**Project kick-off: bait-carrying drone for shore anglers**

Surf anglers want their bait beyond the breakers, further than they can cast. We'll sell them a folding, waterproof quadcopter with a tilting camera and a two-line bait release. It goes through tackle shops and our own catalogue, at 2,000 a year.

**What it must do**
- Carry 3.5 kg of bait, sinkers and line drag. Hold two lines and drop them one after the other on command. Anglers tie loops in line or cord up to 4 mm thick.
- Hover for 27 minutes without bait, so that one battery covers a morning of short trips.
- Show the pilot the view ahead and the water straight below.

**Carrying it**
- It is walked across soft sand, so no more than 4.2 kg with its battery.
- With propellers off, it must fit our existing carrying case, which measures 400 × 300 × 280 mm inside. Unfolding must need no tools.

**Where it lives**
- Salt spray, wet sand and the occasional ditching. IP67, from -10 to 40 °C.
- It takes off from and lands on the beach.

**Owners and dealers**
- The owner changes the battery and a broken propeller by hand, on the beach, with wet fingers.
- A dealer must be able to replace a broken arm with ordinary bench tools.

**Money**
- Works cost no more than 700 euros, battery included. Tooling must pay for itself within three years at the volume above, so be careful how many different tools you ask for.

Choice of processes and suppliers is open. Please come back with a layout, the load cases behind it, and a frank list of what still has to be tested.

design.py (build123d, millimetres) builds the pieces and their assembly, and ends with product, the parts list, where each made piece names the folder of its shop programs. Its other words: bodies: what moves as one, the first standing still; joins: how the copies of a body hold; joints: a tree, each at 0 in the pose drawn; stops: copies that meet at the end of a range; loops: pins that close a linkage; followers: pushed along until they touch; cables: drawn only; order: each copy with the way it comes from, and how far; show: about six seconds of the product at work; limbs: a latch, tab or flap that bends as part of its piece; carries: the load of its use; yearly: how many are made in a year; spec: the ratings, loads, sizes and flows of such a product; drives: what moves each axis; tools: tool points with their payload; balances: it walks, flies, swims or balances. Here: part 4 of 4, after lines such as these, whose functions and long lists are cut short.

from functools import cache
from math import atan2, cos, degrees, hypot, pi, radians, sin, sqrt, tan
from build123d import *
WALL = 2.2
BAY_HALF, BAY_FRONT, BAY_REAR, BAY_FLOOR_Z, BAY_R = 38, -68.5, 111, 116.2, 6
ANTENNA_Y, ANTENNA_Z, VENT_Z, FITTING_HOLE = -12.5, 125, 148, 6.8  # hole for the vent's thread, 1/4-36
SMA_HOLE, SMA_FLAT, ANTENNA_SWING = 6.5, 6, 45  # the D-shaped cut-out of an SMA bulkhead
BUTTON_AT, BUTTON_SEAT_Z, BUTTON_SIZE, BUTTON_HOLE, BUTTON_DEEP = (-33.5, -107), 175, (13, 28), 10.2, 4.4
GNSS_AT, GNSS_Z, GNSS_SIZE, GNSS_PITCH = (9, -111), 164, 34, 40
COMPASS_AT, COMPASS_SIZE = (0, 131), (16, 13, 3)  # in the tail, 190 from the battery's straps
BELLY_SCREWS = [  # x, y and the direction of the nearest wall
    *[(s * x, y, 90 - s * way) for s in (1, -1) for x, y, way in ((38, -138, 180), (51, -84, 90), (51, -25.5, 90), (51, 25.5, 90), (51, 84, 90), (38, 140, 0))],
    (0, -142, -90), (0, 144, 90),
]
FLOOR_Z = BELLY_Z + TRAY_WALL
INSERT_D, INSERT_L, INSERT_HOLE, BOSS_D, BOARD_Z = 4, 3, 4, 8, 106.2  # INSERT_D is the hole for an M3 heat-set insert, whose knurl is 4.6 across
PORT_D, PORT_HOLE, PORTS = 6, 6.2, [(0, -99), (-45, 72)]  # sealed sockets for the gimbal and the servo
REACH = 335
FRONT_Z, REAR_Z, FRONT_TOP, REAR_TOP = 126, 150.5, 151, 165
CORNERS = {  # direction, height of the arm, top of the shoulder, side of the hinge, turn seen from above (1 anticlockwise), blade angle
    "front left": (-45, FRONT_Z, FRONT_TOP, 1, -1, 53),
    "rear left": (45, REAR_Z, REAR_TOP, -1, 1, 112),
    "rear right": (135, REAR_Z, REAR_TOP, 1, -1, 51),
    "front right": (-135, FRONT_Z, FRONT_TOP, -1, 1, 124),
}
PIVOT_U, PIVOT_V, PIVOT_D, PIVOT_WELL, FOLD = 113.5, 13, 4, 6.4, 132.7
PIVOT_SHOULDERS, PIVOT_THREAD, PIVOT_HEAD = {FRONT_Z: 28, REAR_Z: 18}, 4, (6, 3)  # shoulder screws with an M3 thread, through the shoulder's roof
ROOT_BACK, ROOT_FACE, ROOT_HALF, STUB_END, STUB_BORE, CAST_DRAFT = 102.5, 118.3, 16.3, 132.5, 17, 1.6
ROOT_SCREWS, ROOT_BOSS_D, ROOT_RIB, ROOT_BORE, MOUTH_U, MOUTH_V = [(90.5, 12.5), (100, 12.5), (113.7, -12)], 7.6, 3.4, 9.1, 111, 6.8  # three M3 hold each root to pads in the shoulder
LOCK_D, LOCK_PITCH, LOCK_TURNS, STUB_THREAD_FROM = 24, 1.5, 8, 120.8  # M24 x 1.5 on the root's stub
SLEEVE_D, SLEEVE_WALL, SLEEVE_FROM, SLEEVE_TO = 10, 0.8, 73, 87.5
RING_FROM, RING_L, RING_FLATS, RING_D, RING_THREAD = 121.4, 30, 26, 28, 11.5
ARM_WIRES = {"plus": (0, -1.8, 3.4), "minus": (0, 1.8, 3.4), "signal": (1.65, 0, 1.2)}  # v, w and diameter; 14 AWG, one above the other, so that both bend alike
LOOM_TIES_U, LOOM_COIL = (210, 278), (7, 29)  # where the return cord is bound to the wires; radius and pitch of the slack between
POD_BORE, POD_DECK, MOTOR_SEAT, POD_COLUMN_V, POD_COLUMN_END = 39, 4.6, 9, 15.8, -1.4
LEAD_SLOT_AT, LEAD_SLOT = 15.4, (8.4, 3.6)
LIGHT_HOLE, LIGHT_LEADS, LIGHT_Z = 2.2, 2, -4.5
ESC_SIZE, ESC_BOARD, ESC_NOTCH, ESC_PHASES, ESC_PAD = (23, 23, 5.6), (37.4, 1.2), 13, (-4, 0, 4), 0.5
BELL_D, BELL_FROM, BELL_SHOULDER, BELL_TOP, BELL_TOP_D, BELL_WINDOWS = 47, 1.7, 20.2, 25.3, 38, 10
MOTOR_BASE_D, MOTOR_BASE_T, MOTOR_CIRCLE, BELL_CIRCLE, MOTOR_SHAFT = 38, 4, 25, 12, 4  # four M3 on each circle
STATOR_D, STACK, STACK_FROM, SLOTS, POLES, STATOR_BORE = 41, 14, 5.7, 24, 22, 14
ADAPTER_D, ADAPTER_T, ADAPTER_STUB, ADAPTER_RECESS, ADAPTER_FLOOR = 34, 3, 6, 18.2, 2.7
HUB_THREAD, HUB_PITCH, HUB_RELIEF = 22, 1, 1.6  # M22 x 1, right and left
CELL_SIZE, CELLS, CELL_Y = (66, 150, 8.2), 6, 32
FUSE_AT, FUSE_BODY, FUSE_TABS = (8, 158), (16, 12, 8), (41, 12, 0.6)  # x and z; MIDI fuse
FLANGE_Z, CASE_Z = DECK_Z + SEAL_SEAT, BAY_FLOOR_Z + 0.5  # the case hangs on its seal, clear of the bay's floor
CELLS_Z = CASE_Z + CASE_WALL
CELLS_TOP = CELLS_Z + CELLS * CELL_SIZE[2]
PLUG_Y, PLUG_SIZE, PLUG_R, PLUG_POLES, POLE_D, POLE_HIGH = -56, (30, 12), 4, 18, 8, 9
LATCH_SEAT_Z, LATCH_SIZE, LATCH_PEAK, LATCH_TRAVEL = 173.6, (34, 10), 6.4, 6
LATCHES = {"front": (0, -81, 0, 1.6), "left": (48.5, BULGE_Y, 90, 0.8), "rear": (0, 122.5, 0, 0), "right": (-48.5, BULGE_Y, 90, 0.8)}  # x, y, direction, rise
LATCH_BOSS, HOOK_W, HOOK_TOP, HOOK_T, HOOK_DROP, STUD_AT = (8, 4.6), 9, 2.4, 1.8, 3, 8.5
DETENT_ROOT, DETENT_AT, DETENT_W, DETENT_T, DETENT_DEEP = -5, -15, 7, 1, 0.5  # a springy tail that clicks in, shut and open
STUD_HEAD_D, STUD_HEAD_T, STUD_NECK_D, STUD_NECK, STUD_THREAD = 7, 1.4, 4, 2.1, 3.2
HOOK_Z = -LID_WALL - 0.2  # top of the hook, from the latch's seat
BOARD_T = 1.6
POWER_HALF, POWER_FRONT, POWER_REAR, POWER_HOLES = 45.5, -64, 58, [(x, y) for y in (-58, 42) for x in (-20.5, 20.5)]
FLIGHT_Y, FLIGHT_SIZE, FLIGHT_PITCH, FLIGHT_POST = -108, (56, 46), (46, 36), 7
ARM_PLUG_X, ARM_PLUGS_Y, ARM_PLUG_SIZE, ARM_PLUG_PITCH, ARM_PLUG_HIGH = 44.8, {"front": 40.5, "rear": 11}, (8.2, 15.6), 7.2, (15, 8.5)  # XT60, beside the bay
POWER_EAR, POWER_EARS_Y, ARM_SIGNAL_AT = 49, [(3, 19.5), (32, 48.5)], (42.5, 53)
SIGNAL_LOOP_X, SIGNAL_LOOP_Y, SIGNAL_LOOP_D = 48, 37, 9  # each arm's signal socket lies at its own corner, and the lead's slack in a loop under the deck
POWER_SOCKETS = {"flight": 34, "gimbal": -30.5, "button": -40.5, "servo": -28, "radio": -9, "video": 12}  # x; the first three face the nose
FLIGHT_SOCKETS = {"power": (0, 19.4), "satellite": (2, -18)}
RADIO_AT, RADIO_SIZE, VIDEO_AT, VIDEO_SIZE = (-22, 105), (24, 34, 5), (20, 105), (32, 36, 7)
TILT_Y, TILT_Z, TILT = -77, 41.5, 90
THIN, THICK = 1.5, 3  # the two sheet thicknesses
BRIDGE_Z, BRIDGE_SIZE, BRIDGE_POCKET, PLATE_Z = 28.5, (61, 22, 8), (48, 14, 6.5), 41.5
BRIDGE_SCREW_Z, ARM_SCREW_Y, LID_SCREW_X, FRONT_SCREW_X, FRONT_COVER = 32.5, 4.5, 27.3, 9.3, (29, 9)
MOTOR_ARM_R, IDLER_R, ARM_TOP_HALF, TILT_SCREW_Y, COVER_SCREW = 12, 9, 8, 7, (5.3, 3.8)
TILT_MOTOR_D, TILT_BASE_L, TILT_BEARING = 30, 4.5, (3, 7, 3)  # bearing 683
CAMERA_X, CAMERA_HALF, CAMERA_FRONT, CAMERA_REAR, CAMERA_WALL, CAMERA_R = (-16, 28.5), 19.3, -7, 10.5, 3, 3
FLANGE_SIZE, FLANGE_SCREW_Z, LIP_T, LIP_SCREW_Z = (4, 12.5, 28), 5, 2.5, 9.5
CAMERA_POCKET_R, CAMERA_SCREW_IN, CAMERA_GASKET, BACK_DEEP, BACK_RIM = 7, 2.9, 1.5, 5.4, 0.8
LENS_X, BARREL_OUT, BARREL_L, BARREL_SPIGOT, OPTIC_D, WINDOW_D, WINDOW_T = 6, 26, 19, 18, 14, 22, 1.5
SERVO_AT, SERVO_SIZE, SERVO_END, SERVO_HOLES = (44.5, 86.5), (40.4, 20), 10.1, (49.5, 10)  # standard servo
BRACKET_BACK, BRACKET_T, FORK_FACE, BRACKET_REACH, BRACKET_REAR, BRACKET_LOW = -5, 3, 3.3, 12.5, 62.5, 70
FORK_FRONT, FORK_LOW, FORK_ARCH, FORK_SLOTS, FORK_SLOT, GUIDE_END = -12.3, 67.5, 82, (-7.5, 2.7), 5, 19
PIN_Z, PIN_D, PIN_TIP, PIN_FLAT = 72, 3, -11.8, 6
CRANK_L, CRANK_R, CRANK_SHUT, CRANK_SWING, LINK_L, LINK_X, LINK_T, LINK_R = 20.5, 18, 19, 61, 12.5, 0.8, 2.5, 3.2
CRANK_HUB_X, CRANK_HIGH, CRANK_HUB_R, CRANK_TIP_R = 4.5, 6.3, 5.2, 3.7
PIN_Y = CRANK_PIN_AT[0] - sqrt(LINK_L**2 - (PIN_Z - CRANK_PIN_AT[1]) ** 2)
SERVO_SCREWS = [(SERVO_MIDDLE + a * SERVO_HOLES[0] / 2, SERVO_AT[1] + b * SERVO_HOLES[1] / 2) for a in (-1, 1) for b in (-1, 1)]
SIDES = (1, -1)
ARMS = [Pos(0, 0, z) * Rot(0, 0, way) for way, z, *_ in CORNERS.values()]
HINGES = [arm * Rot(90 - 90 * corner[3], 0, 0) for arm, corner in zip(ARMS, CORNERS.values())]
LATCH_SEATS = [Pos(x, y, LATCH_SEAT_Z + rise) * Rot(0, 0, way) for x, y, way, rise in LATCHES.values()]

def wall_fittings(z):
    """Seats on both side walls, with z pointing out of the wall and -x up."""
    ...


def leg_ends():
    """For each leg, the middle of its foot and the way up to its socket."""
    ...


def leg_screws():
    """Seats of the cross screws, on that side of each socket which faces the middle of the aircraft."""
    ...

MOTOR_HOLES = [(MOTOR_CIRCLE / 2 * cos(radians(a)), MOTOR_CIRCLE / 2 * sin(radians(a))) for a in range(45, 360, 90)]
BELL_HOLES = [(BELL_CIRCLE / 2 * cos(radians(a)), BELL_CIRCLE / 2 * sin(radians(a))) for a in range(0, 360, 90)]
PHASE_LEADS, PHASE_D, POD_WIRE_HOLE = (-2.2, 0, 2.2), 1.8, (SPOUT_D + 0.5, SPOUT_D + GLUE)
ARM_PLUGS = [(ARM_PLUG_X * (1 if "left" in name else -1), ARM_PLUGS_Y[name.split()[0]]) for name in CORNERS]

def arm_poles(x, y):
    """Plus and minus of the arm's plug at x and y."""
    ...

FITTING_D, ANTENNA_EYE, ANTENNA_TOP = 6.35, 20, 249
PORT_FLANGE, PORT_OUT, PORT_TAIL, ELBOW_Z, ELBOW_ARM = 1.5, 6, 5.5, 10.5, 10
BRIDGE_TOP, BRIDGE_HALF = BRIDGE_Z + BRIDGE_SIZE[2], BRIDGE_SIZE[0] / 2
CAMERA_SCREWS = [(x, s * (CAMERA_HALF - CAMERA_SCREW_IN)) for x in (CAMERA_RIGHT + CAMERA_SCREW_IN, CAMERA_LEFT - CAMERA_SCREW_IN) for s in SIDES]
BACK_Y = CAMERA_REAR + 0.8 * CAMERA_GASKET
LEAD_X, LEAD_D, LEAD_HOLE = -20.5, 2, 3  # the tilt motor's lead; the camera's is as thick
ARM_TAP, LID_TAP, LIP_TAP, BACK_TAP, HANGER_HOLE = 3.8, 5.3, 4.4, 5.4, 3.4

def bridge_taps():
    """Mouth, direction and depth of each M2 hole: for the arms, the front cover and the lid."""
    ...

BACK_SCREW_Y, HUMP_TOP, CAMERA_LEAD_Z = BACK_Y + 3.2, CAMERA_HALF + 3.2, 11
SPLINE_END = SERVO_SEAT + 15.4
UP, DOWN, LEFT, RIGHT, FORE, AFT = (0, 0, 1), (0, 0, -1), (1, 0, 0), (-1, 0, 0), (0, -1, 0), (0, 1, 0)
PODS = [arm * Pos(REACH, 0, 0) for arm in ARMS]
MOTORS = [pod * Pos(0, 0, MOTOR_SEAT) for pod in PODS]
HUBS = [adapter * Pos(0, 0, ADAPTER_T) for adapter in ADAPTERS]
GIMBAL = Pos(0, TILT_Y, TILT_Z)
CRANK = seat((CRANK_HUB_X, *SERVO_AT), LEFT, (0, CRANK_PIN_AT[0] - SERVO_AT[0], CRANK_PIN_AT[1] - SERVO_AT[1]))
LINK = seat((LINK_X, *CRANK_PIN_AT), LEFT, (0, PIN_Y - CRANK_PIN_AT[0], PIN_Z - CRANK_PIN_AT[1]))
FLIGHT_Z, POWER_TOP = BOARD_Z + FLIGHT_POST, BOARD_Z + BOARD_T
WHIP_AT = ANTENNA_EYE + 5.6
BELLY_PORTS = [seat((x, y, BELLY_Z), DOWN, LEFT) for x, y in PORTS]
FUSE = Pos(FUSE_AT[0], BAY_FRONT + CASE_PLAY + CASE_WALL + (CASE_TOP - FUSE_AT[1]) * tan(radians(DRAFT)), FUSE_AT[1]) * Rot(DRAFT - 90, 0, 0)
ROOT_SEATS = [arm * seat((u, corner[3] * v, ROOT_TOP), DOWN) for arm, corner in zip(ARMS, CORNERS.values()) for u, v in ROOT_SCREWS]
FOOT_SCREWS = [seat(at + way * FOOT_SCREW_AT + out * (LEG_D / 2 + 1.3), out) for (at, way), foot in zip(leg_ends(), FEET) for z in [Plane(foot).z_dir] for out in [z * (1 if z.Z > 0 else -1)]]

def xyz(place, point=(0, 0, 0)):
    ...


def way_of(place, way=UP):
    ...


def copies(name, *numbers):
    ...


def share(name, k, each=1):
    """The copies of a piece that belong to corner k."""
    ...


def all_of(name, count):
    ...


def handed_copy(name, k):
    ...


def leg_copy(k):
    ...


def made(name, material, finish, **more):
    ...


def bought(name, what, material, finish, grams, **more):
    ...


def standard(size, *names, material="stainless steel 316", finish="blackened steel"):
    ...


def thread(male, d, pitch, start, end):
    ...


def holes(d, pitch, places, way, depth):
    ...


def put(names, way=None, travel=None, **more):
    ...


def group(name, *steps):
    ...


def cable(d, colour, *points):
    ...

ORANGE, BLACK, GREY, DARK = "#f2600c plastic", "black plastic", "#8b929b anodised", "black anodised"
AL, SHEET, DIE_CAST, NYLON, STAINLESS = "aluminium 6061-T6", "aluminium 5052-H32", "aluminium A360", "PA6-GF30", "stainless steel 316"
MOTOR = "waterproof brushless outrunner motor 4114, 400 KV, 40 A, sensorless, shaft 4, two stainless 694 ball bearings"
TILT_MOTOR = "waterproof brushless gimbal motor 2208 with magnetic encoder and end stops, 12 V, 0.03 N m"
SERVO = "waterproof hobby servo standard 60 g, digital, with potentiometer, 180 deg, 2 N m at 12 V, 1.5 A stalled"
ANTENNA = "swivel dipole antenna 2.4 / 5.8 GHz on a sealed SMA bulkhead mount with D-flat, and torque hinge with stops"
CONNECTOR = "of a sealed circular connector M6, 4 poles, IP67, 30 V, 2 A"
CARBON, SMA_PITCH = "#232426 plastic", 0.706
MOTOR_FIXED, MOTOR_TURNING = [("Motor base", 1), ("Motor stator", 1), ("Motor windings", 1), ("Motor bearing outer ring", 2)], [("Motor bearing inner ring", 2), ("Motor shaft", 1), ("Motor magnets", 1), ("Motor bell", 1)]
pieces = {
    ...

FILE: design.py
    **made("Battery lid", "ASA", ORANGE),
    **made("Battery seal", "foam", "black rubber"),  # soft closed-cell EPDM sponge, which lets no water through
    **made("Cell pad", "foam", "dark grey foam"),
    **made("Latch slider", "acetal (POM)", ORANGE),
    **made("Latch hook", NYLON, BLACK),
    **made("Power board", "FR4", "green plastic"),
    **made("Flight controller", "FR4", "green plastic"),
    **made("Gimbal hanger", SHEET, GREY),
    **made("Damper plate", SHEET, GREY),
    **made("Gimbal bridge", AL, GREY, threads=[t for at, way, deep in bridge_taps() for t in holes(2, 0.4, [at], way, deep)]),
    **made("Bridge lid", SHEET, GREY),
    **made("Bridge cover", SHEET, GREY),
    **made("Motor arm", SHEET, GREY),
    **made("Idler arm", SHEET, GREY, threads=holes(2, 0.4, [(s * COVER_SCREW[0], COVER_SCREW[1], 0) for s in SIDES], UP, THICK)),
    **made("Bearing cover", SHEET, GREY),
    **made("Camera flange", SHEET, DARK, threads=holes(2, 0.4, [(CAMERA_FRONT + LIP_T, s * LIP_SCREW_Z, FLANGE_SIZE[0] / 2) for s in SIDES], LEFT, LIP_TAP)),
    **made("Camera case", AL, GREY, threads=holes(2, 0.4, [(x, CAMERA_REAR, z) for x, z in CAMERA_SCREWS], FORE, BACK_TAP)),
    **made("Camera gasket", "silicone", "black rubber"),
    **made("Camera back", "ASA", BLACK),
    **made("Card flap", "silicone", "black rubber"),
    **made("Lens barrel", AL, "#2c2e31 anodised"),
    **made("Release bracket", AL, GREY, threads=holes(3, 0.5, [(BRACKET_BACK, y, z) for y, z in SERVO_SCREWS], LEFT, BRACKET_T)),
    **made("Release crank", AL, GREY),
    **made("Release link", SHEET, GREY),
    **made("Crank pin", STAINLESS, "stainless steel", set=True),
    **made("Link pin", STAINLESS, "stainless steel", set=True),
    **made("Release pin", STAINLESS, "stainless steel"),
    **{name: entry for way in ("Anticlockwise", "Clockwise") for name, entry in bought(
        f"{way} propeller", f"two-blade carbon fibre propeller 1655 (16 x 5.5 inches), {way.lower()}, balanced, bore 4, two holes 12 apart", "carbon fibre", "#55585a plastic", 25).items()},
    # The glass ply and the epoxy in the drilled holes part the carbon from the metal that is bonded and screwed to it
    **bought("Arm tube", "roll-wrapped carbon fibre tube 20 x 18, lined with one glass ply and clear-coated, cut to length and drilled", "carbon fibre", CARBON, 15),
    **{name: entry for use in ("Leg", "Mirrored leg") for name, entry in bought(use, "roll-wrapped carbon fibre tube 8 x 5, cut to length and drilled", "carbon fibre", CARBON, 5.2).items()},
    **bought("Skid", "roll-wrapped carbon fibre tube 6 x 4, cut to length", "carbon fibre", CARBON, 5.5),
    **bought("Latch stud", "low-head shoulder screw with nylon patch, shoulder 4 x 2.1, thread M3 x 3.2, head 7", STAINLESS, "stainless steel", 0.8, threads=[thread(True, 3, 0.5, (0, 0, -0.8), (0, 0, -STUD_THREAD))]),
    **{name: entry for use, z, grams in (("Pivot", FRONT_Z, 3.6), ("Rear pivot", REAR_Z, 2.6)) for name, entry in bought(
        f"{use} screw, thread lock", f"shoulder screw, shoulder 4 x {PIVOT_SHOULDERS[z]}, thread M3 x 4, head 6", STAINLESS, "blackened steel", grams, threads=[thread(True, 3, 0.5, (0, 0, -0.8), (0, 0, -PIVOT_THREAD))]).items()},
    **bought("Motor screw, thread lock", "self-sealing button head screw M3 x 6, with an O-ring under its head", STAINLESS, "blackened steel", 0.5, threads=[thread(True, 3, 0.5, (0, 0, 0), (0, 0, -6))]),
    **bought("Lens screw, nylon patch", "self-sealing pan head screw M2 x 12, with an O-ring under its head", STAINLESS, "blackened steel", 0.4, threads=[thread(True, 2, 0.4, (0, 0, 0), (0, 0, -12))]),
    **bought("Lead seal", "sealing sleeve grommet for a 3 mm hole and a 2 mm lead, bore 1.7", "silicone", "black rubber", 0.05),
    **bought("Wire liner", "nylon tube 9 x 8, cut to length", "PA12", BLACK, 0.7),
    **bought("Root liner", "nylon tube 9 x 8, cut to length", "PA12", BLACK, 0.15),
    **bought("Skid plug", "tube end plug 6 x 1", "TPE", "black rubber", 0.2),
    **{name: entry for use, grams in (("Potting", 0.6), ("Plug potting", 0.1), ("Lead potting", 0.1)) for name, entry in bought(use, f"re-enterable polyurethane potting compound, {grams} g", "polyurethane", BLACK, grams).items()},
    **bought("Motor base", MOTOR, "aluminium", DARK, 13, threads=holes(3, 0.5, [(x, y, 0) for x, y in MOTOR_HOLES], UP, MOTOR_BASE_T)),
    **bought("Motor stator", MOTOR, "electrical steel, epoxy coated", "dark green paint", 58),
    **bought("Motor windings", MOTOR, "copper", "copper", 32),
    **bought("Motor bearing outer ring", MOTOR, "stainless steel 440C", "stainless steel", 1.3),
    **bought("Motor bearing inner ring", MOTOR, "stainless steel 440C", "stainless steel", 0.5),
    **bought("Motor shaft", MOTOR, "stainless steel 420", "stainless steel", 2.8),
    **bought("Motor magnets", MOTOR, "neodymium, epoxy coated", "nickel", 18),
    **bought("Motor bell", MOTOR, "aluminium and steel", DARK, 25, threads=holes(3, 0.5, [(x, y, BELL_TOP) for x, y in BELL_HOLES], DOWN, 3.4)),
    **bought("Speed controller", "round potted brushless motor driver (ESC) 40 A, 6S, freewheeling, with solder terminals, with 5 V light output", "epoxy over FR4", BLACK, 14),
    **bought("Thermal pad", "adhesive thermal pad 20 x 12 x 0.5, 3 W/mK", "silicone", "grey rubber", 0.3),
    **bought("Cell pack", "lithium polymer pouch cells 6S, 22.2 V, 8.8 Ah, 195 Wh, 25 C", "lithium polymer", "aluminium", 1075),
    **bought("Protection board", "6S battery management and protection board, 200 A, with MOSFET main switch, precharge, balancing, thermistor, button input and data line", "FR4", "blue paint", 22),
    **bought("Pack fuse", "MIDI strip fuse 150 A, 32 V", "PA66 and copper", "pink plastic", 5),
    **bought("Battery socket", "battery socket with two 8 mm gold contacts, 180 A, and two signal contacts, sealed", "PA66 and brass", "yellow plastic", 14),
    **bought("Battery plug", "bulkhead board plug with two 8 mm gold pins, 180 A, and two signal pins, IP67 unmated", "PA66 and brass", "yellow plastic", 16),
    **bought("Plug seal", "O-ring 22 x 1.5, stretched onto the battery plug", "silicone", "black rubber", 0.15),
    **bought("Arm socket", "XT60 board connector, 60 A", "PA66 and brass", "yellow plastic", 3.4),
    **bought("Arm plug", "XT60 lead connector, 60 A", "PA66 and brass", "yellow plastic", 3.4),
    **bought("Pack vent", "adhesive vent patch, ePTFE membrane on a polyester carrier, 11 mm, IP68", "PET", "white plastic", 0.03),
    **bought("Compass", "three-axis magnetometer module, I2C, 5 V", "FR4", "blue paint", 1),
    **bought("Satellite receiver", "GPS and GLONASS receiver with 25 mm patch antenna, 5 V", "FR4 and ceramic", "beige paint", 18),
    **bought("Radio receiver", "2.4 GHz control and telemetry radio module, 5 V", "FR4", "blue paint", 8),
    **bought("Video transmitter", "5.8 GHz video transmitter module, 12 V, 1.5 W", "FR4 and aluminium", "aluminium", 16),
    **bought("Gimbal controller", "one-axis gimbal motor driver board with gyroscope, potted, 12 V", "epoxy over FR4", BLACK, 4),
    **bought("Camera module", "4K camera module with microSD recorder, push-push holder and 4.53 mm f/2.65 lens, 12 V, 2 W", "FR4 and glass", "#2b2f4a plastic", 24),
    **bought("Lens window", "coated glass window 22 x 1.5", "glass", "clear", 1.4),
    **bought("Tilt motor stator", TILT_MOTOR, "aluminium and copper", DARK, 20, threads=holes(2, 0.4, [(-BRIDGE_HALF, s * TILT_SCREW_Y, 0) for s in SIDES], LEFT, 4)),
    **bought("Tilt motor rotor", TILT_MOTOR, "aluminium and steel", DARK, 15, threads=holes(2, 0.4, [(CAMERA_X[0], 0, s * FLANGE_SCREW_Z) for s in SIDES], RIGHT, 3.2)),
    **bought("Damper", "gimbal damping ball 13.5 x 17 for 7 mm holes", "silicone", "black rubber", 1.6),
    **bought("Safety pin", "barbed gimbal anti-drop pin 3 x 25", "PA6", "white plastic", 0.3),
    **bought("Safety clip", "push-on clip for a 3 mm anti-drop pin", "PA6", "white plastic", 0.1, flexible=True),
    **bought("Servo case", SERVO, "PA6-GF30 and aluminium", BLACK, 58.8),
    **bought("Servo output", SERVO, "stainless steel", "stainless steel", 1.2, threads=holes(3, 0.5, [(0, 0, SPLINE_END - CRANK_HUB_X)], DOWN, 6)),
    **bought("Antenna mount", ANTENNA, "stainless steel in plastic", BLACK, 7, threads=[thread(True, FITTING_D, SMA_PITCH, (0, 0, 0), (0, 0, -WALL - 5))]),
    **bought("Antenna screw", ANTENNA, "stainless steel", "stainless steel", 0.3),
    **bought("Antenna", ANTENNA, "TPE over brass", BLACK, 12),
    **bought("Breather vent", "screw-in ePTFE membrane vent 1/4-36 with seal, IP68", "PA6", "dark grey plastic", 0.9, threads=[thread(True, FITTING_D, SMA_PITCH, (0, 0, 0), (0, 0, -WALL - 3.5))]),
    **{name: entry for use in ("Antenna", "Vent") for name, entry in bought(f"{use} nut", "SMA panel nut 1/4-36, hexagon 8", "brass", "brass", 0.4, threads=holes(FITTING_D, SMA_PITCH, [(0, 0, 0)], UP, 2)).items()},
    **bought("Power button", "sealed push button switch with oblong bezel, M10 x 0.75, IP67, 30 V", "PC and silicone", BLACK, 4, threads=[thread(True, 10, 0.75, (0, 0, 0), (0, 0, -10))]),
    **bought("Button nut", "thin panel nut M10x0.75, hexagon 12, 2 thick, brass", "brass", "brass", 0.8, threads=holes(10, 0.75, [(0, 0, 0)], UP, 2)),
    **bought("Board damper", "anti-vibration standoff M3 x 7, male and female", "rubber NR on steel", "black rubber", 0.8, threads=[thread(True, 3, 0.5, (0, 0, 0), (0, 0, -3.4)), thread(False, 3, 0.5, (0, 0, FLIGHT_POST), (0, 0, FLIGHT_POST - 4.2))]),
    **bought("Belly socket", f"panel socket with O-ring {CONNECTOR}", "stainless steel and PA66", "stainless steel", 2, threads=[thread(True, PORT_D, 0.5, (0, 0, a), (0, 0, b)) for a, b in ((0, -PORT_TAIL), (PORT_FLANGE, PORT_OUT))]),
    **bought("Socket nut", "thin panel nut M6x0.5, hexagon 8, 2 thick, brass", "brass", "brass", 0.4, threads=holes(PORT_D, 0.5, [(0, 0, 0)], UP, 2)),
    **bought("Belly plug", f"moulded elbow plug with coupling ring {CONNECTOR}", "TPU and stainless steel", BLACK, 2, threads=holes(PORT_D, 0.5, [(0, 0, PORT_FLANGE)], UP, PORT_OUT - PORT_FLANGE)),
    **bought("Grommet", "rubber grommet for a 5 mm hole, 5 x 3, 1.5 mm panel", "rubber EPDM", "black rubber", 0.2),
    "Lens O-ring": {"bought": "ORING 38x1.5", "material": "silicone", "finish": "black rubber"},
    "Thrust washer": {"bought": "NYLON M4"},
    "Ring O-ring": {"bought": "ORING 20x1.5", "material": "rubber EPDM", "finish": "black rubber"},
    **standard("DIN137 M4", "Wave washer", finish="stainless steel"),  # each is pressed to 0.7, and their drag keeps a folded arm where it is put
    **standard("INSERT M3x5.7", "Hull insert", material="brass", finish="brass"),
    **standard("INSERT M3x4", "Root insert", "Bay insert", material="brass", finish="brass"),
    **standard("INSERT M3x3", "Stud insert", "Board insert", "Belly insert", material="brass", finish="brass"),
    **standard("BEARING 683", "Tilt bearing outer ring", "Tilt bearing inner ring", material="stainless steel 440C", finish="stainless steel"),
    **standard("CLINCH M3", "Plate nut", finish="stainless steel"),
    **standard("ISO7089 M3", "Servo washer", finish="stainless steel"),
    **standard("ISO2338 3x8", "Tilt pin", finish="stainless steel"),
    **standard("ISO4762 M3x8", "Belly screw, nylon patch"),
    **standard("ISO4762 M3x22", "Root screw, nylon patch"),
    **standard("ISO7380 M3x5", "Board screw, thread lock", "Hanger screw, thread lock", "Plate screw, thread lock"),
    **standard("ISO7380 M3x6", "Servo screw, thread lock", "Adapter screw, thread lock", "Bracket screw, thread lock"),
    **standard("ISO7380 M3x8", "Crank screw, thread lock"),
    **standard("ISO10642 M3x12", "Cap screw, thread lock"),
    **standard("ISO10642 M2x6", "Cover screw, thread lock", "Arm screw, thread lock", "Tilt motor screw, thread lock", "Flange screw, thread lock", "Lid screw, thread lock"),
    **standard("ISO7045 M2x4", "Bearing cover screw, thread lock", "Knuckle screw, thread lock"),
    **standard("ISO7045 M2x6", "Lip screw, thread lock"),
    **standard("ISO7045 M2x8", "Back screw, nylon patch"),
    **standard("TAPPING 2.2x6.5", "Plug screw"),
    **standard("TAPPING 2.2x8", "Receiver screw", "Latch screw"),
    **standard("TAPPING 2.2x9.5", "Foot screw", "Leg screw"),
    **standard("TAPPING 2.9x8", "Pod screw"),
}

bodies = {
    "frame": ["Hull-1"],
    "battery": [f"{name}-1" for name in ("Battery case", "Battery lid", "Battery seal", "Battery socket", "Pack vent", "Pack fuse", "Cell pack", "Protection board", "Cell pad")],
    "camera": [f"{name}-1" for name in ("Camera case", "Tilt motor rotor", "Camera flange", "Tilt pin", "Tilt bearing inner ring", "Lens barrel", "Lens window", "Camera module", "Card flap", "Camera gasket", "Camera back")]
    + ["Lead seal-3"] + all_of("Flange screw, thread lock", 2) + all_of("Lip screw, thread lock", 2) + all_of("Back screw, nylon patch", 4),
    "crank": ["Release crank-1", "Servo output-1", "Crank screw, thread lock-1", "Crank pin-1"],
    "link": ["Release link-1"],
    "pin": ["Release pin-1", "Link pin-1"],
    "left antenna": ["Antenna-1"],
    "right antenna": ["Antenna-2"],
}
joins = [
    # The inserts are knurled and melted in
    *[[insert, "Hull-1", "press"] for insert in all_of("Hull insert", len(BELLY_SCREWS)) + all_of("Stud insert", 4) + all_of("Root insert", len(ROOT_SEATS)) + all_of("Bay insert", 4)],
    *[[insert, "Belly tray-1", "press"] for insert in all_of("Board insert", 4) + all_of("Belly insert", 6)],
    *[[module, "Belly tray-1", "glue"] for module in ("Radio receiver-1", "Video transmitter-1", "Compass-1")],
    *[join for k in range(4) for join in ([f"Foot-{k + 1}", leg_copy(k), "glue"], [f"Foot-{k + 1}", f"Skid-{k // 2 + 1}", "glue"], [f"Skid plug-{k + 1}", f"Skid-{k // 2 + 1}", "press"])],
    ["Battery plug-1", "Power board-1", "solder"], *[join for n in range(1, 5) for join in ([f"Arm socket-{n}", "Power board-1", "solder"], [f"Arm plug-{n}", f"Arm socket-{n}", "press"])],
    ["Battery lid-1", "Battery case-1", "weld"], ["Battery socket-1", "Battery case-1", "glue"], ["Cell pack-1", "Battery case-1", "glue"], ["Protection board-1", "Cell pack-1", "glue"], ["Cell pad-1", "Cell pack-1", "glue"],
    ["Battery seal-1", "Battery case-1", "glue"], ["Pack fuse-1", "Battery case-1", "glue"], ["Pack vent-1", "Battery case-1", "glue"], *[[nut, "Damper plate-1", "press"] for nut in all_of("Plate nut", 2)],
    ["Gimbal controller-1", "Gimbal bridge-1", "glue"], ["Tilt bearing outer ring-1", "Idler arm-1", "glue"], ["Tilt pin-1", "Camera case-1", "glue"],
    ["Lens barrel-1", "Camera case-1", "glue"], ["Lens window-1", "Lens barrel-1", "glue"], ["Camera module-1", "Lens barrel-1", "glue"], ["Card flap-1", "Camera case-1", "press"],
    ["Lead seal-1", "Gimbal bridge-1", "press"], ["Lead seal-2", "Gimbal bridge-1", "press"], ["Lead seal-3", "Camera back-1", "press"],
    ["Crank pin-1", "Release crank-1", "stake"], ["Link pin-1", "Release pin-1", "stake"], *[[clip, pin, "snap"] for clip, pin in zip(all_of("Safety clip", 4), all_of("Safety pin", 4))],
]
LOCK_OFF, HUB_OFF = 360 * LOCK_TURNS, 360 * (ADAPTER_STUB + 1) / HUB_PITCH
joints = [
    {"name": "camera tilt", "type": "hinge", "on": "frame", "moves": "camera", "at": xyz(GIMBAL), "axis": LEFT, "range": [0, TILT]},
    {"name": "release", "type": "hinge", "on": "frame", "moves": "crank", "at": xyz(CRANK), "axis": LEFT, "range": [0, CRANK_SWING]},
    {"name": "link", "type": "hinge", "on": "crank", "moves": "link", "at": xyz(LINK), "axis": LEFT},
    {"name": "pin", "type": "slide", "on": "frame", "moves": "pin", "at": [0, 0, PIN_Z], "axis": AFT},
    {"name": "battery", "type": "slide", "on": "frame", "moves": "battery", "at": [0, CELL_Y, BAY_FLOOR_Z], "axis": UP, "range": [0, 60], "comes_out": True, "holds_by": ["Latch hook-1", "Latch stud-1"], "after": {f"{name} latch": LATCH_TRAVEL for name in LATCHES}},
    *[{"name": f"{name} antenna", "type": "hinge", "on": "frame", "moves": f"{name} antenna", "at": xyz(place, (0, 0, WHIP_AT)), "axis": [s * v for v in way_of(place)], "range": [-ANTENNA_SWING, ANTENNA_SWING], "holds_by": [f"Antenna mount-{n}", f"Antenna-{n}"]}
      for n, name, s, place in zip((1, 2), ("left", "right"), SIDES, wall_fittings(ANTENNA_Z))],
]
stops = [{"joint": f"{name} antenna", "at": s * ANTENNA_SWING, "between": [f"Antenna-{n}", f"Antenna mount-{n}"]} for n, name in enumerate(("left", "right"), 1) for s in SIDES]
limbs, followers = [], []
drives = [
    {"joint": "camera tilt", "by": ["Tilt motor stator-1", "Tilt motor rotor-1"], "rated": 0.03, "peak": 0.05, "speed": 60},
    {"joint": "release", "by": ["Servo case-1", "Servo output-1"], "rated": 0.7, "peak": 2, "speed": 370},
]
for n, (name, place) in enumerate(zip(LATCHES, LATCH_SEATS), 1):
    bodies[f"{name} latch"] = [f"Latch slider-{n}", f"Latch hook-{n}", f"Latch screw-{n}"]
    joints.append({"name": f"{name} latch", "type": "slide", "on": "battery", "moves": f"{name} latch", "at": xyz(place), "axis": way_of(place, RIGHT), "range": [0, LATCH_TRAVEL], "holds_by": [f"Latch hook-{n}", "Battery lid-1"]})
    limbs.append({"name": f"{name} detent", "of": f"Latch hook-{n}", "box": [[DETENT_AT - 2, -HOOK_W, -DETENT_T - 1], [DETENT_ROOT - 0.1, HOOK_W, 2]],
                  "at": xyz(place, (DETENT_ROOT, 0, HOOK_Z - DETENT_T / 2)), "axis": way_of(place, FORE), "range": [0, 5]})
    followers.append({"joint": f"{name} detent", "between": [f"{name} detent", "Battery lid-1"], "toward": -1})
    stops += [{"joint": f"{name} latch", "at": at, "between": [f"Latch slider-{n}", "Battery lid-1"]} for at in (0, LATCH_TRAVEL)]

root_steps, arm_steps, propeller_steps = [], [], []
for k, (name, (_, _, _, side, turn, _)) in enumerate(CORNERS.items()):
    n, out, beside = k + 1, way_of(ARMS[k], LEFT), way_of(ARMS[k], AFT)
    inward, other = [-v for v in out], [-v for v in beside]
    fixed, turning = ([copy for piece, each in parts for copy in share(piece, k, each)] for parts in (MOTOR_FIXED, MOTOR_TURNING))
    hinge_root, pivot = f"{'Left' if side > 0 else 'Right'} hinge root-{k // 2 + 1}", f"{'Pivot' if 'front' in name else 'Rear pivot'} screw, thread lock-{k // 2 + 1}"
    washers = share("Thrust washer", k, 2) + share("Wave washer", k, 2)
    tube_screws = [copy for piece in ("Knuckle screw, thread lock", "Plug screw", "Pod screw") for copy in share(piece, k, 2)]
    bodies[f"{name} arm"] = [f"{piece}-{n}" for piece in ("Arm tube", "Knuckle", "Wire liner", "Tube plug", "Plug potting", "Pod", "Lead potting", "Thermal pad", "Speed controller", "Light board", "Lens O-ring", "Pod lens")] + [
        *fixed, *tube_screws, *washers, *share("Lens screw, nylon patch", k, 2), *share("Motor screw, thread lock", k, 4)]
    bodies[f"{name} ring"] = [f"Lock ring-{n}", f"Ring O-ring-{n}"]
    bodies[f"{name} rotor"] = [*turning, handed_copy("adapter", k), *share("Adapter screw, thread lock", k, 4)]
    bodies[f"{name} propeller"] = [handed_copy("propeller", k), handed_copy("hub", k), f"Propeller cap-{n}", *share("Cap screw, thread lock", k, 2)]
    joins += [[f"Root sleeve-{n}", "Hull-1", "glue"], [f"Root liner-{n}", hinge_root, "glue"], [f"Potting-{n}", f"Root sleeve-{n}", "glue"],
              [f"Knuckle-{n}", f"Arm tube-{n}", "glue"], [f"Wire liner-{n}", f"Knuckle-{n}", "glue"], [f"Tube plug-{n}", f"Arm tube-{n}", "glue"], [f"Pod-{n}", f"Arm tube-{n}", "glue"], [f"Pod-{n}", f"Tube plug-{n}", "glue"], [f"Plug potting-{n}", f"Tube plug-{n}", "glue"],
              [f"Lead potting-{n}", f"Pod-{n}", "glue"], [f"Thermal pad-{n}", f"Pod-{n}", "glue"]]
    # The propellers come off first; then the rear arm of a side folds forward, and the front arm back beneath it
    partner = name.replace("front", "rear") if "front" in name else name.replace("rear", "front")
    first = {f"{name} lock": LOCK_OFF, f"{name} hub": HUB_OFF, f"{partner} hub": HUB_OFF, **({f"{partner} lock": LOCK_OFF, f"{partner} fold": FOLD} if "front" in name else {})}
    joints += [
        {"name": f"{name} fold", "type": "hinge", "on": "frame", "moves": f"{name} arm", "at": xyz(HINGES[k], (PIVOT_U, PIVOT_V, 0)), "axis": [0, 0, side], "range": [0, FOLD], "after": first, "holds_by": [f"Lock ring-{n}", f"Knuckle-{n}"]},
        # Off its thread the ring stays on the arm, between the knuckle's cone and screws, and folds with it
        {"name": f"{name} lock", "type": "screw", "on": "frame", "moves": f"{name} ring", "at": xyz(ARMS[k], (RING_FROM, 0, 0)), "axis": out, "pitch": LOCK_PITCH, "range": [0, LOCK_OFF], "comes_out": True},
        {"name": f"{name} rotor", "type": "hinge", "on": f"{name} arm", "moves": f"{name} rotor", "at": xyz(MOTORS[k]), "axis": [0, 0, turn]},
        {"name": f"{name} hub", "type": "screw", "on": f"{name} rotor", "moves": f"{name} propeller", "at": xyz(HUBS[k]), "axis": [0, 0, turn], "pitch": turn * HUB_PITCH, "range": [0, HUB_OFF], "comes_out": True},
    ]
    stops += [{"joint": f"{name} fold", "at": 0, "between": [f"Knuckle-{n}", hinge_root]}, {"joint": f"{name} fold", "at": FOLD, "between": [f"Arm tube-{n}", "Hull-1"]},
              {"joint": f"{name} lock", "at": 0, "between": [f"Lock ring-{n}", f"Knuckle-{n}"]}]
    drives.append({"joint": f"{name} rotor", "by": [f"Motor stator-{n}", f"Motor bell-{n}"], "rated": 0.6, "peak": 0.96, "speed": 8880 * 6})
    root_steps += [put(f"Root sleeve-{n}", out, 60), put(hinge_root, path=[[(STUB_END + 0.3 - ROOT_FACE) * v for v in inward], [0, 0, -60]]), put(share("Root screw, nylon patch", k, len(ROOT_SCREWS)), DOWN, 60),
                   put(f"Root liner-{n}", out, 35)]
    arm_steps += [
        group(f"{name} lens", put(f"Pod lens-{n}"), put(f"Lens O-ring-{n}", UP, 10)),
        group(f"{name} ring", put(f"Lock ring-{n}"), put(f"Ring O-ring-{n}", out, 8)),
        # The wires are soldered to the speed controller outside the pod and drawn back as it goes in; then their slot is potted through its notch
        group(f"{name} arm", put(f"Arm tube-{n}"), put(f"Knuckle-{n}", inward, 35), put(f"Wire liner-{n}", inward, 60), put(f"@{name} ring", out, 195), put(f"Tube plug-{n}", out, 35), put(f"Pod-{n}", out, 20),
              put(tube_screws[::2], beside, 14), put(tube_screws[1::2], other, 14), put(fixed + turning, UP, 10), put(share("Motor screw, thread lock", k, 4), DOWN, 25), put(f"Lead potting-{n}", in_place="poured"),
              put(f"Thermal pad-{n}", DOWN, 20), put(f"Speed controller-{n}", DOWN, 20), put(f"Plug potting-{n}", in_place="poured"), put(f"Light board-{n}", DOWN, 12), put(f"@{name} lens", DOWN, 12),
              put(share("Lens screw, nylon patch", k, 2), DOWN, 18), put(handed_copy("adapter", k), UP, 8), put(share("Adapter screw, thread lock", k, 4), UP, 16)),
        put(f"@{name} arm", out, 35), put(washers[:2], way_of(HINGES[k], AFT), 15), put(washers[2:], way_of(HINGES[k], AFT), 15), put(pivot, UP, 40), put(f"Potting-{n}", in_place="poured"),
    ]
    propeller_steps += [group(f"{name} propeller", put(handed_copy("hub", k)), put(handed_copy("propeller", k), UP, 20), put(f"Propeller cap-{n}", UP, 10), put(share("Cap screw, thread lock", k, 2), UP, 16)), put(f"@{name} propeller", UP, 20)]

fitting_steps = [step for piece, nut, z, extra in (("Breather vent", "Vent nut", VENT_Z, []), ("Antenna mount", "Antenna nut", ANTENNA_Z, ["Antenna", "Antenna screw"])) for n, place in enumerate(wall_fittings(z), 1)
                 for step in (put([f"{name}-{n}" for name in (piece, *extra)], way_of(place), 45), put(f"{nut}-{n}", path=[way_of(place, (0, 0, -5.6)), [0, 0, -50]]))]
leg_steps = [step for n, ((_, way), screw, cross) in enumerate(zip(leg_ends(), FOOT_SCREWS, leg_screws()), 1)
             for step in (put(leg_copy(n - 1), list(-way), 25), put(f"Leg screw-{n}", way_of(cross), 12), put(f"Foot-{n}", list(-way), 25), put(f"Foot screw-{n}", way_of(screw), 10))]
aircraft_steps = [
    put("Hull-1"), put(all_of("Hull insert", len(BELLY_SCREWS)), DOWN, 10), put(all_of("Root insert", len(ROOT_SEATS)), DOWN, 55), put(all_of("Bay insert", 4), DOWN, 10), put(all_of("Stud insert", 4), UP, 20), put(all_of("Latch stud", 4), UP, 20), *fitting_steps,
    put("Power button-1", UP, 20), put("Button nut-1", DOWN, 65), put("Satellite receiver-1", DOWN, 60), put(all_of("Receiver screw", 2), DOWN, 60), *root_steps, *arm_steps,
    # The arms' wires are long enough to plug them in before the board is lifted onto its bosses
    group("power board", put("Power board-1"), put("Battery plug-1", UP, 10), put("Plug seal-1", UP, 15), put(all_of("Arm socket", 4), UP, 10), put(all_of("Arm plug", 4), UP, 10)),
    put("@power board", DOWN, 30), put(share("Board screw, thread lock", 0, 4), DOWN, 12),
    group("tray", put("Belly tray-1"), put(all_of("Board insert", 4), UP, 15), put(all_of("Belly insert", 6), DOWN, 20), put(all_of("Belly socket", 2), DOWN, 20), put(all_of("Socket nut", 2), UP, 15),
          put(all_of("Board damper", 4), UP, 15),
          put("Flight controller-1", UP, 10), put(share("Board screw, thread lock", 1, 4), UP, 15), put(["Radio receiver-1", "Video transmitter-1", "Compass-1"], UP, 15), put("Belly gasket-1", UP, 20)),
    put("@tray", DOWN, 30), put(all_of("Belly screw, nylon patch", len(BELLY_SCREWS)), DOWN, 35),
    group("crank", put("Release crank-1"), put("Release link-1", RIGHT, 10), put("Crank pin-1", RIGHT, 14), put("Release pin-1", RIGHT, 10), put("Link pin-1", LEFT, 8)),
    group("release", put("Release bracket-1"), put("@crank", AFT, 80), put(["Servo case-1", "Servo output-1"], RIGHT, 20), put(all_of("Servo washer", 4), RIGHT, 35), put(all_of("Servo screw, thread lock", 4), RIGHT, 35),
          put("Crank screw, thread lock-1", LEFT, 12)),
    put("@release", DOWN, 20), put(all_of("Bracket screw, thread lock", 2), DOWN, 40),
    group("camera", put("Camera case-1"), put("Tilt pin-1", LEFT, 8), put("Lens barrel-1", FORE, 8), put("Camera module-1", AFT, 40), put("Lens window-1", FORE, 6), put("Card flap-1", FORE, 25), put("Camera gasket-1", AFT, 6),
          put("Camera back-1", AFT, 8), put("Lead seal-3", AFT, 5), put(all_of("Back screw, nylon patch", 4), AFT, 14)),
    group("tilt", put(["Tilt motor stator-1", "Tilt motor rotor-1"]), put("Camera flange-1", LEFT, 8), put(all_of("Flange screw, thread lock", 2), LEFT, 10), put("@camera", LEFT, 15), put(all_of("Lip screw, thread lock", 2), FORE, 30),
          put("Motor arm-1", RIGHT, 8), put(all_of("Tilt motor screw, thread lock", 2), RIGHT, 10)),
    group("idler", put("Idler arm-1"), put(["Tilt bearing outer ring-1", "Tilt bearing inner ring-1"], RIGHT, 6), put("Bearing cover-1", LEFT, 6), put(all_of("Bearing cover screw, thread lock", 2), LEFT, 8)),
    group("plate", put("Damper plate-1"), put(all_of("Plate nut", 2), DOWN, 6)),
    group("bridge lid", put("Bridge lid-1"), put("Grommet-1", UP, 6)),
    group("gimbal", put("Gimbal bridge-1"), put("Lead seal-1", DOWN, 5), put("Lead seal-2", AFT, 22), put("Gimbal controller-1", UP, 10), put("@bridge lid", UP, 6), put(all_of("Lid screw, thread lock", 2), UP, 10), put("Bridge cover-1", FORE, 22), put(all_of("Cover screw, thread lock", 2), FORE, 22),
          put("@tilt", DOWN, 20), put(copies("Arm screw, thread lock", 1, 2), RIGHT, 10), put("@idler", LEFT, 10), put(copies("Arm screw, thread lock", 3, 4), LEFT, 10), put(all_of("Damper", 4), UP, 15), put("@plate", UP, 8),
          put(all_of("Safety pin", 4), UP, 30), put(all_of("Safety clip", 4), DOWN, 8), put(all_of("Gimbal hanger", 2), UP, 10), put(all_of("Plate screw, thread lock", 2), UP, 22)),
    put("@gimbal", DOWN, 20), put(all_of("Hanger screw, thread lock", 4), DOWN, 85), put("Belly plug-1", path=[[0, 0, -5], [0, -60, 0]]), put("Belly plug-2", DOWN, 30),
    *leg_steps, put(all_of("Skid", 2), AFT, 240), put(copies("Skid plug", 1, 3), AFT, 12), put(copies("Skid plug", 2, 4), FORE, 12),
]
latches_open = {copy: way_of(place, (-LATCH_TRAVEL, 0, 0)) for name, place in zip(LATCHES, LATCH_SEATS) for copy in bodies[f"{name} latch"]}
latches_open |= {f"{name} detent": way_of(place, (-LATCH_TRAVEL, 0, -2)) for name, place in zip(LATCHES, LATCH_SEATS)}
order = [
    group("aircraft", *aircraft_steps),
    group("lid", put("Battery lid-1"), put(all_of("Latch slider", 4), UP, 10), put(all_of("Latch hook", 4), DOWN, 10), put(all_of("Latch screw", 4), DOWN, 14)),
    group("battery", put("Battery case-1"), put(["Battery socket-1", "Pack vent-1"], UP, 60), put("Pack fuse-1", UP, 25), put("Cell pack-1", UP, 60), put(["Protection board-1", "Cell pad-1"], UP, 10), put("@lid", UP, 15), put("Battery seal-1", DOWN, 55)),
    put("@battery"), put("@aircraft", DOWN, 140, aside=latches_open),
    *propeller_steps,
]

# Rails
#   22.2 V, 100 A lasting and 160 A peak (4 x 40 A): cells (220 A), braided straps 12 x 2, fuse (150 A), the protection board's switch (200 A), socket and plug (180 A),
#     shunts and planes of the power board; an XT60 (60 A) and two 14 AWG silicone wires to each speed controller (25 A lasting, 40 A peak)
#   12 V, 3 A, converter on the power board: video transmitter (0.2 A) and, each through a resettable fuse, the gimbal controller (tilt motor, its encoder, camera: 0.4 A) and the servo (1.5 A stalled)
#   5 V, 3 A, converter on the power board: flight controller, satellite receiver, compass and radio receiver (0.6 A); nothing outside the hull hangs on it
#   5 V, 80 mA from each speed controller: its light board
# Each motor has three phase leads from its speed controller, whose signal lead comes from the flight controller by way of the power board.
# The button reaches the pack's protection board through a signal pin of the plug: a short and a long press close or open its main switch, and with it open every rail and the socket's poles are dead.
# That board balances the cells, cuts off the charge and, at rest, a flat or hot pack; it sends cell voltages and temperature to the flight controller or the charger on the second signal pin.
# There is no stop button: the speed controllers stop when their signal goes.
SOCKET_Z, FLIGHT_TOP, SOCKET_TOP = POWER_TOP + 2.2, FLIGHT_Z + BOARD_T, CASE_Z + 13
TAB_Y, TAB_X, SWITCH_Y, SWITCH_Z = CELL_Y - CELL_SIZE[1] / 2 - 2, 16, CELL_Y - 65, CELLS_TOP + 2.4

def pair(d, *points):
    """A red and a black wire side by side."""
    return [cable(d, colour, *[(body, (at[0] + s * d / 2, *at[1:]), way) for body, at, way in points]) for s, colour in zip(SIDES, ("red", "black"))]


def power_socket(name):
    return ("frame", (POWER_SOCKETS[name], POWER_FRONT + 1, SOCKET_Z), FORE) if name in ("flight", "gimbal", "button") else ("frame", (POWER_SOCKETS[name], POWER_REAR - 1, SOCKET_Z), AFT)


def belly_port(k, at, way):
    return "frame", xyz(BELLY_PORTS[k], at), way_of(BELLY_PORTS[k], way)


def slack_coil(v, w):
    """Two loose turns in the tube hold 47 mm of an arm's wire, of which folding takes 30: places and directions in u, v and w."""
    (r, pitch), middle = LOOM_COIL, sum(LOOM_TIES_U) / 2
    angles = [atan2(w, v) + k * pi / 2 for k in range(9)]
    return [((middle + (k / 4 - 1) * pitch, r * cos(a), r * sin(a)), Vector(pitch / (2 * pi), -r * sin(a), r * cos(a)).normalized()) for k, a in enumerate(angles)]


cables = [
    cable(2, "red", ("battery", (TAB_X + 7, TAB_Y, CELLS_TOP - 5.7), FORE), ("battery", xyz(FUSE, (15, -3.5, 4.3)), FORE)),
    cable(2, "red", ("battery", xyz(FUSE, (-15, -3.5, 4.3)), AFT), ("battery", (FUSE_AT[0] - 15, SWITCH_Y, SWITCH_Z), AFT)),
    cable(2, "red", ("battery", (PLUG_POLES / 2, SWITCH_Y, SWITCH_Z), FORE), ("battery", (PLUG_POLES / 2, PLUG_Y + 5, CELLS_TOP - 10), DOWN), ("battery", (PLUG_POLES / 2, PLUG_Y, SOCKET_TOP), DOWN)),
    *pair(0.8, ("battery", (0, SWITCH_Y, SWITCH_Z), FORE), ("battery", (0, PLUG_Y + 6, CELLS_TOP - 10), DOWN), ("battery", (0, PLUG_Y, SOCKET_TOP), DOWN)),
    cable(2, "black", ("battery", (TAB_X + 7, TAB_Y, CELLS_Z + 5.7), FORE), ("battery", (TAB_X + 7, PLUG_Y + 2, SOCKET_TOP + 3), UP), ("battery", (7, PLUG_Y + 5, SOCKET_TOP + 16), RIGHT), ("battery", (-PLUG_POLES / 2, PLUG_Y, SOCKET_TOP), DOWN)),
    cable(1, "white", ("battery", (-TAB_X, TAB_Y, CELLS_TOP - 8), FORE), ("battery", (-TAB_X, TAB_Y - 6, CELLS_TOP - 3), UP), ("battery", (-TAB_X, TAB_Y + 2, SWITCH_Z), AFT), ("battery", (-TAB_X, SWITCH_Y, SWITCH_Z), AFT)),
    *pair(1.2, power_socket("flight"), ("frame", (FLIGHT_SOCKETS["power"][0], FLIGHT_Y + FLIGHT_SOCKETS["power"][1] + 3, FLIGHT_TOP + 2), FORE)),
    *pair(1.2, power_socket("gimbal"), ("frame", (-11, -86, SOCKET_Z), (0.6, -0.8, 0)), belly_port(0, (0, 0, -PORT_TAIL), UP)),
    cable(3, "black", belly_port(0, (ELBOW_ARM, 0, ELBOW_Z), LEFT), ("frame", (20, -88, 90.5), AFT), ("frame", (10, TILT_Y, 91), RIGHT), *[("frame", xyz(GIMBAL, (0, 0, BRIDGE_TOP + z)), DOWN) for z in (3, -2.5)]),
    cable(LEAD_D, "black", *[("frame", xyz(GIMBAL, (LEAD_X, 1, z)), DOWN) for z in (BRIDGE_TOP - 5.5, BRIDGE_Z - 1)], ("frame", xyz(GIMBAL, (2.5 - BRIDGE_HALF, 0, TILT_MOTOR_D / 2)), (-0.5, 0, -0.87))),
    cable(LEAD_D, "black", *[("frame", xyz(GIMBAL, (LENS_X, y, BRIDGE_SCREW_Z)), AFT) for y in (4.3, 26)], *[("camera", xyz(GIMBAL, (LENS_X, y, CAMERA_LEAD_Z)), FORE) for y in (BACK_Y + BACK_DEEP + 1, 9.6)]),
    *pair(1.2, power_socket("servo"), ("frame", (-36, 68, SOCKET_Z + 1), (-0.8, 0.6, 0)), belly_port(1, (0, 0, -PORT_TAIL), UP)),
    cable(3, "black", belly_port(1, (ELBOW_ARM, 0, ELBOW_Z), LEFT), ("frame", (-25, 62, 88), FORE), ("frame", (-25, SERVO_AT[0] + SERVO_END, SERVO_AT[1]), FORE)),
    *[wire for name, at, size in (("radio", RADIO_AT, RADIO_SIZE), ("video", VIDEO_AT, VIDEO_SIZE)) for wire in pair(1.2, power_socket(name), ("frame", (at[0], at[1] - size[1] / 2 + 3, FLOOR_Z + 3), AFT))],
    # The tray carries only small leads; each has a plug, and is long enough to let the tray down
    *pair(0.9, ("frame", (FLIGHT_SOCKETS["satellite"][0] - 2, FLIGHT_Y + FLIGHT_SOCKETS["satellite"][1], FLIGHT_TOP + 1), UP), ("frame", (-20, -122, 124), RIGHT), ("frame", (-36, -100, 112), (0, 0.8, -0.6)),
          *[("frame", (-36, y, BOARD_Z - 0.55), AFT) for y in (POWER_FRONT - 12, POWER_REAR)], ("frame", (-2, 80, FLOOR_Z + 1), AFT), ("frame", (-2, COMPASS_AT[1] - COMPASS_SIZE[1] / 2, FLOOR_Z + 1), AFT)),
    *pair(1, ("frame", (FLIGHT_SOCKETS["satellite"][0], FLIGHT_Y + FLIGHT_SOCKETS["satellite"][1], FLIGHT_TOP + 1), UP), ("frame", (28, -108, 132), AFT), ("frame", (12, -86, 140), RIGHT), ("frame", (*GNSS_AT, GNSS_Z - 4), UP)),
    *pair(1, power_socket("button"), ("frame", (-38, -108, 126), FORE), ("frame", (-24, -126, 135), LEFT), ("frame", (-12, -110, 140), AFT), ("frame", (*BUTTON_AT, BUTTON_SEAT_Z - 14), UP)),
    *[cable(1.1, "black", ("frame", (at[0] + s * (size[0] / 2 - 1.5), at[1], FLOOR_Z + 3), (s, 0, 0)), ("frame", (s * 44, at[1], 118), UP), ("frame", (s * 44, 90, 152), FORE), ("frame", (s * 52, 58, 118), FORE),
            ("frame", (s * 51.5, 42, 134), FORE), ("frame", (s * 45.5, 26, 134), FORE), ("frame", (s * 51, 10, 134), FORE), ("frame", (s * 43, -4, 127), FORE), ("frame", xyz(place, (0, 0, -WALL - 5)), way_of(place)))
      for s, at, size, place in zip(SIDES, (VIDEO_AT, RADIO_AT), (VIDEO_SIZE, RADIO_SIZE), wall_fittings(ANTENNA_Z))],
]
for name, arm, pod, (x, y) in zip(CORNERS, ARMS, PODS, ARM_PLUGS):
    out, limb, front = way_of(arm, LEFT), f"{name} arm", "front" in name
    a, b = (1 if o > 0 else -1 for o in out[:2])
    starts = [(*pole, POWER_TOP + sum(ARM_PLUG_HIGH)) for pole in arm_poles(x, y)] + [(a * ARM_SIGNAL_AT[0], b * ARM_SIGNAL_AT[1], POWER_TOP)]
    for (v, w, d), start, colour in zip(ARM_WIRES.values(), starts, ("red", "black", "white")):
        lane_x, z = (a * 42.5, 143 + w) if front else (a * 44.4, REAR_Z + 2 + w)
        lane = [(start, UP), ((*start[:2], z - 10), UP), ((lane_x + a * v, start[1] + b * 11, z), (0, b, 0)), ((lane_x + a * v, b * 30, z), (0, b, 0))]
        if (v, w, d) == ARM_WIRES["signal"]:
            lane = [(start, UP), ((*start[:2], z), UP), *[((a * SIGNAL_LOOP_X, b * SIGNAL_LOOP_Y, z + rise), (0, s * b, 0)) for rise, s in ((SIGNAL_LOOP_D, -1), (0, 1))]]
        hinge, end = ([(body, xyz(arm, (u, v, w)), out) for body, u in run] for run in (
            (("frame", SLEEVE_FROM), ("frame", MOUTH_U), (limb, STUB_END + 4), (limb, LOOM_TIES_U[0])), ((limb, LOOM_TIES_U[1]), (limb, REACH - ESC_SIZE[0] / 2))))
        cables.append(cable(d, colour, *[("frame", *point) for point in lane], *hinge, *[(limb, xyz(arm, at), way_of(arm, way)) for at, way in slack_coil(v, w)], *end))
    # A silicone return cord, 45 long when free, is bound to the wires at both ends of their slack: with 4 to 7 N it keeps them taut in the hinge, and draws them back as the arm unfolds
    cables.append(cable(2.5, "grey", *[(limb, xyz(arm, (u, 0, 0)), out) for u in LOOM_TIES_U]))
    cables += [cable(PHASE_D, "black", *[(limb, xyz(pod, (LEAD_SLOT_AT, *at)), UP) for at in ((hole, POD_COLUMN_END - ESC_BOARD[1]), (v, POD_DECK), (v, MOTOR_SEAT + STACK_FROM - 1.5))]) for hole, v in zip(ESC_PHASES, PHASE_LEADS)]
    cables += [cable(0.8, colour, *[(limb, xyz(pod, (0, -s * LIGHT_LEADS, w)), DOWN) for w in (POD_COLUMN_END - ESC_BOARD[1], LIGHT_Z)]) for s, colour in zip(SIDES, ("red", "black"))]


def rotors(turns):
    return {f"{name} rotor": 360 * turns for name in CORNERS}


product = {
    "name": "Folding waterproof fishing quadcopter drone",
    "yearly": 2000,
    "pieces": pieces,
    "bodies": bodies,
    "joins": joins,
    "joints": joints,
    "stops": stops,
    "limbs": limbs,
    "followers": followers,
    "loops": [{"between": ["link", "pin"], "at": [LINK_X + LINK_T / 2, PIN_Y, PIN_Z], "axis": LEFT}],
    "drives": drives,
    "tools": [{"on": "Release bracket-1", "at": [0, FORK_SLOTS[1], PIN_Z], "payload_kg": 3.5}],
    "balances": True,
    "cables": cables,
    "order": order,
    "show": [
        {"move": rotors(2), "seconds": 1.2, "steady": True},
        {"move": {**rotors(5), "camera tilt": TILT}, "seconds": 1.5, "steady": True},
        {"move": {**rotors(7), "release": CRANK_SWING / 2}, "seconds": 1, "steady": True},
        {"move": {**rotors(9), "release": CRANK_SWING}, "seconds": 1, "steady": True},
        {"move": {**rotors(12), "camera tilt": 0, "release": 0}, "seconds": 1.5, "steady": True},
    ],
    "carries": [{"on": ["Release pin-1"], "newtons": 35}],
    "spec": {
        "grams": 3780, "volts": 22.2, "ip": 67, "use": "outdoor, wet, salt water", "celsius": [-10, 40],
        "watts": 400, "run_hours": 0.45, "rpm": 5000,  # hovering: power and time without bait, speed with the full load
        "work": [{"drive": "release", "by": "motor", "out": "pin", "travel": 17.7, "newtons": 25, "rated": 700}],
        "loads": [{"on": bell, "newtons": 35, "way": UP} for bell in all_of("Motor bell", 4)],  # full thrust
    },
}
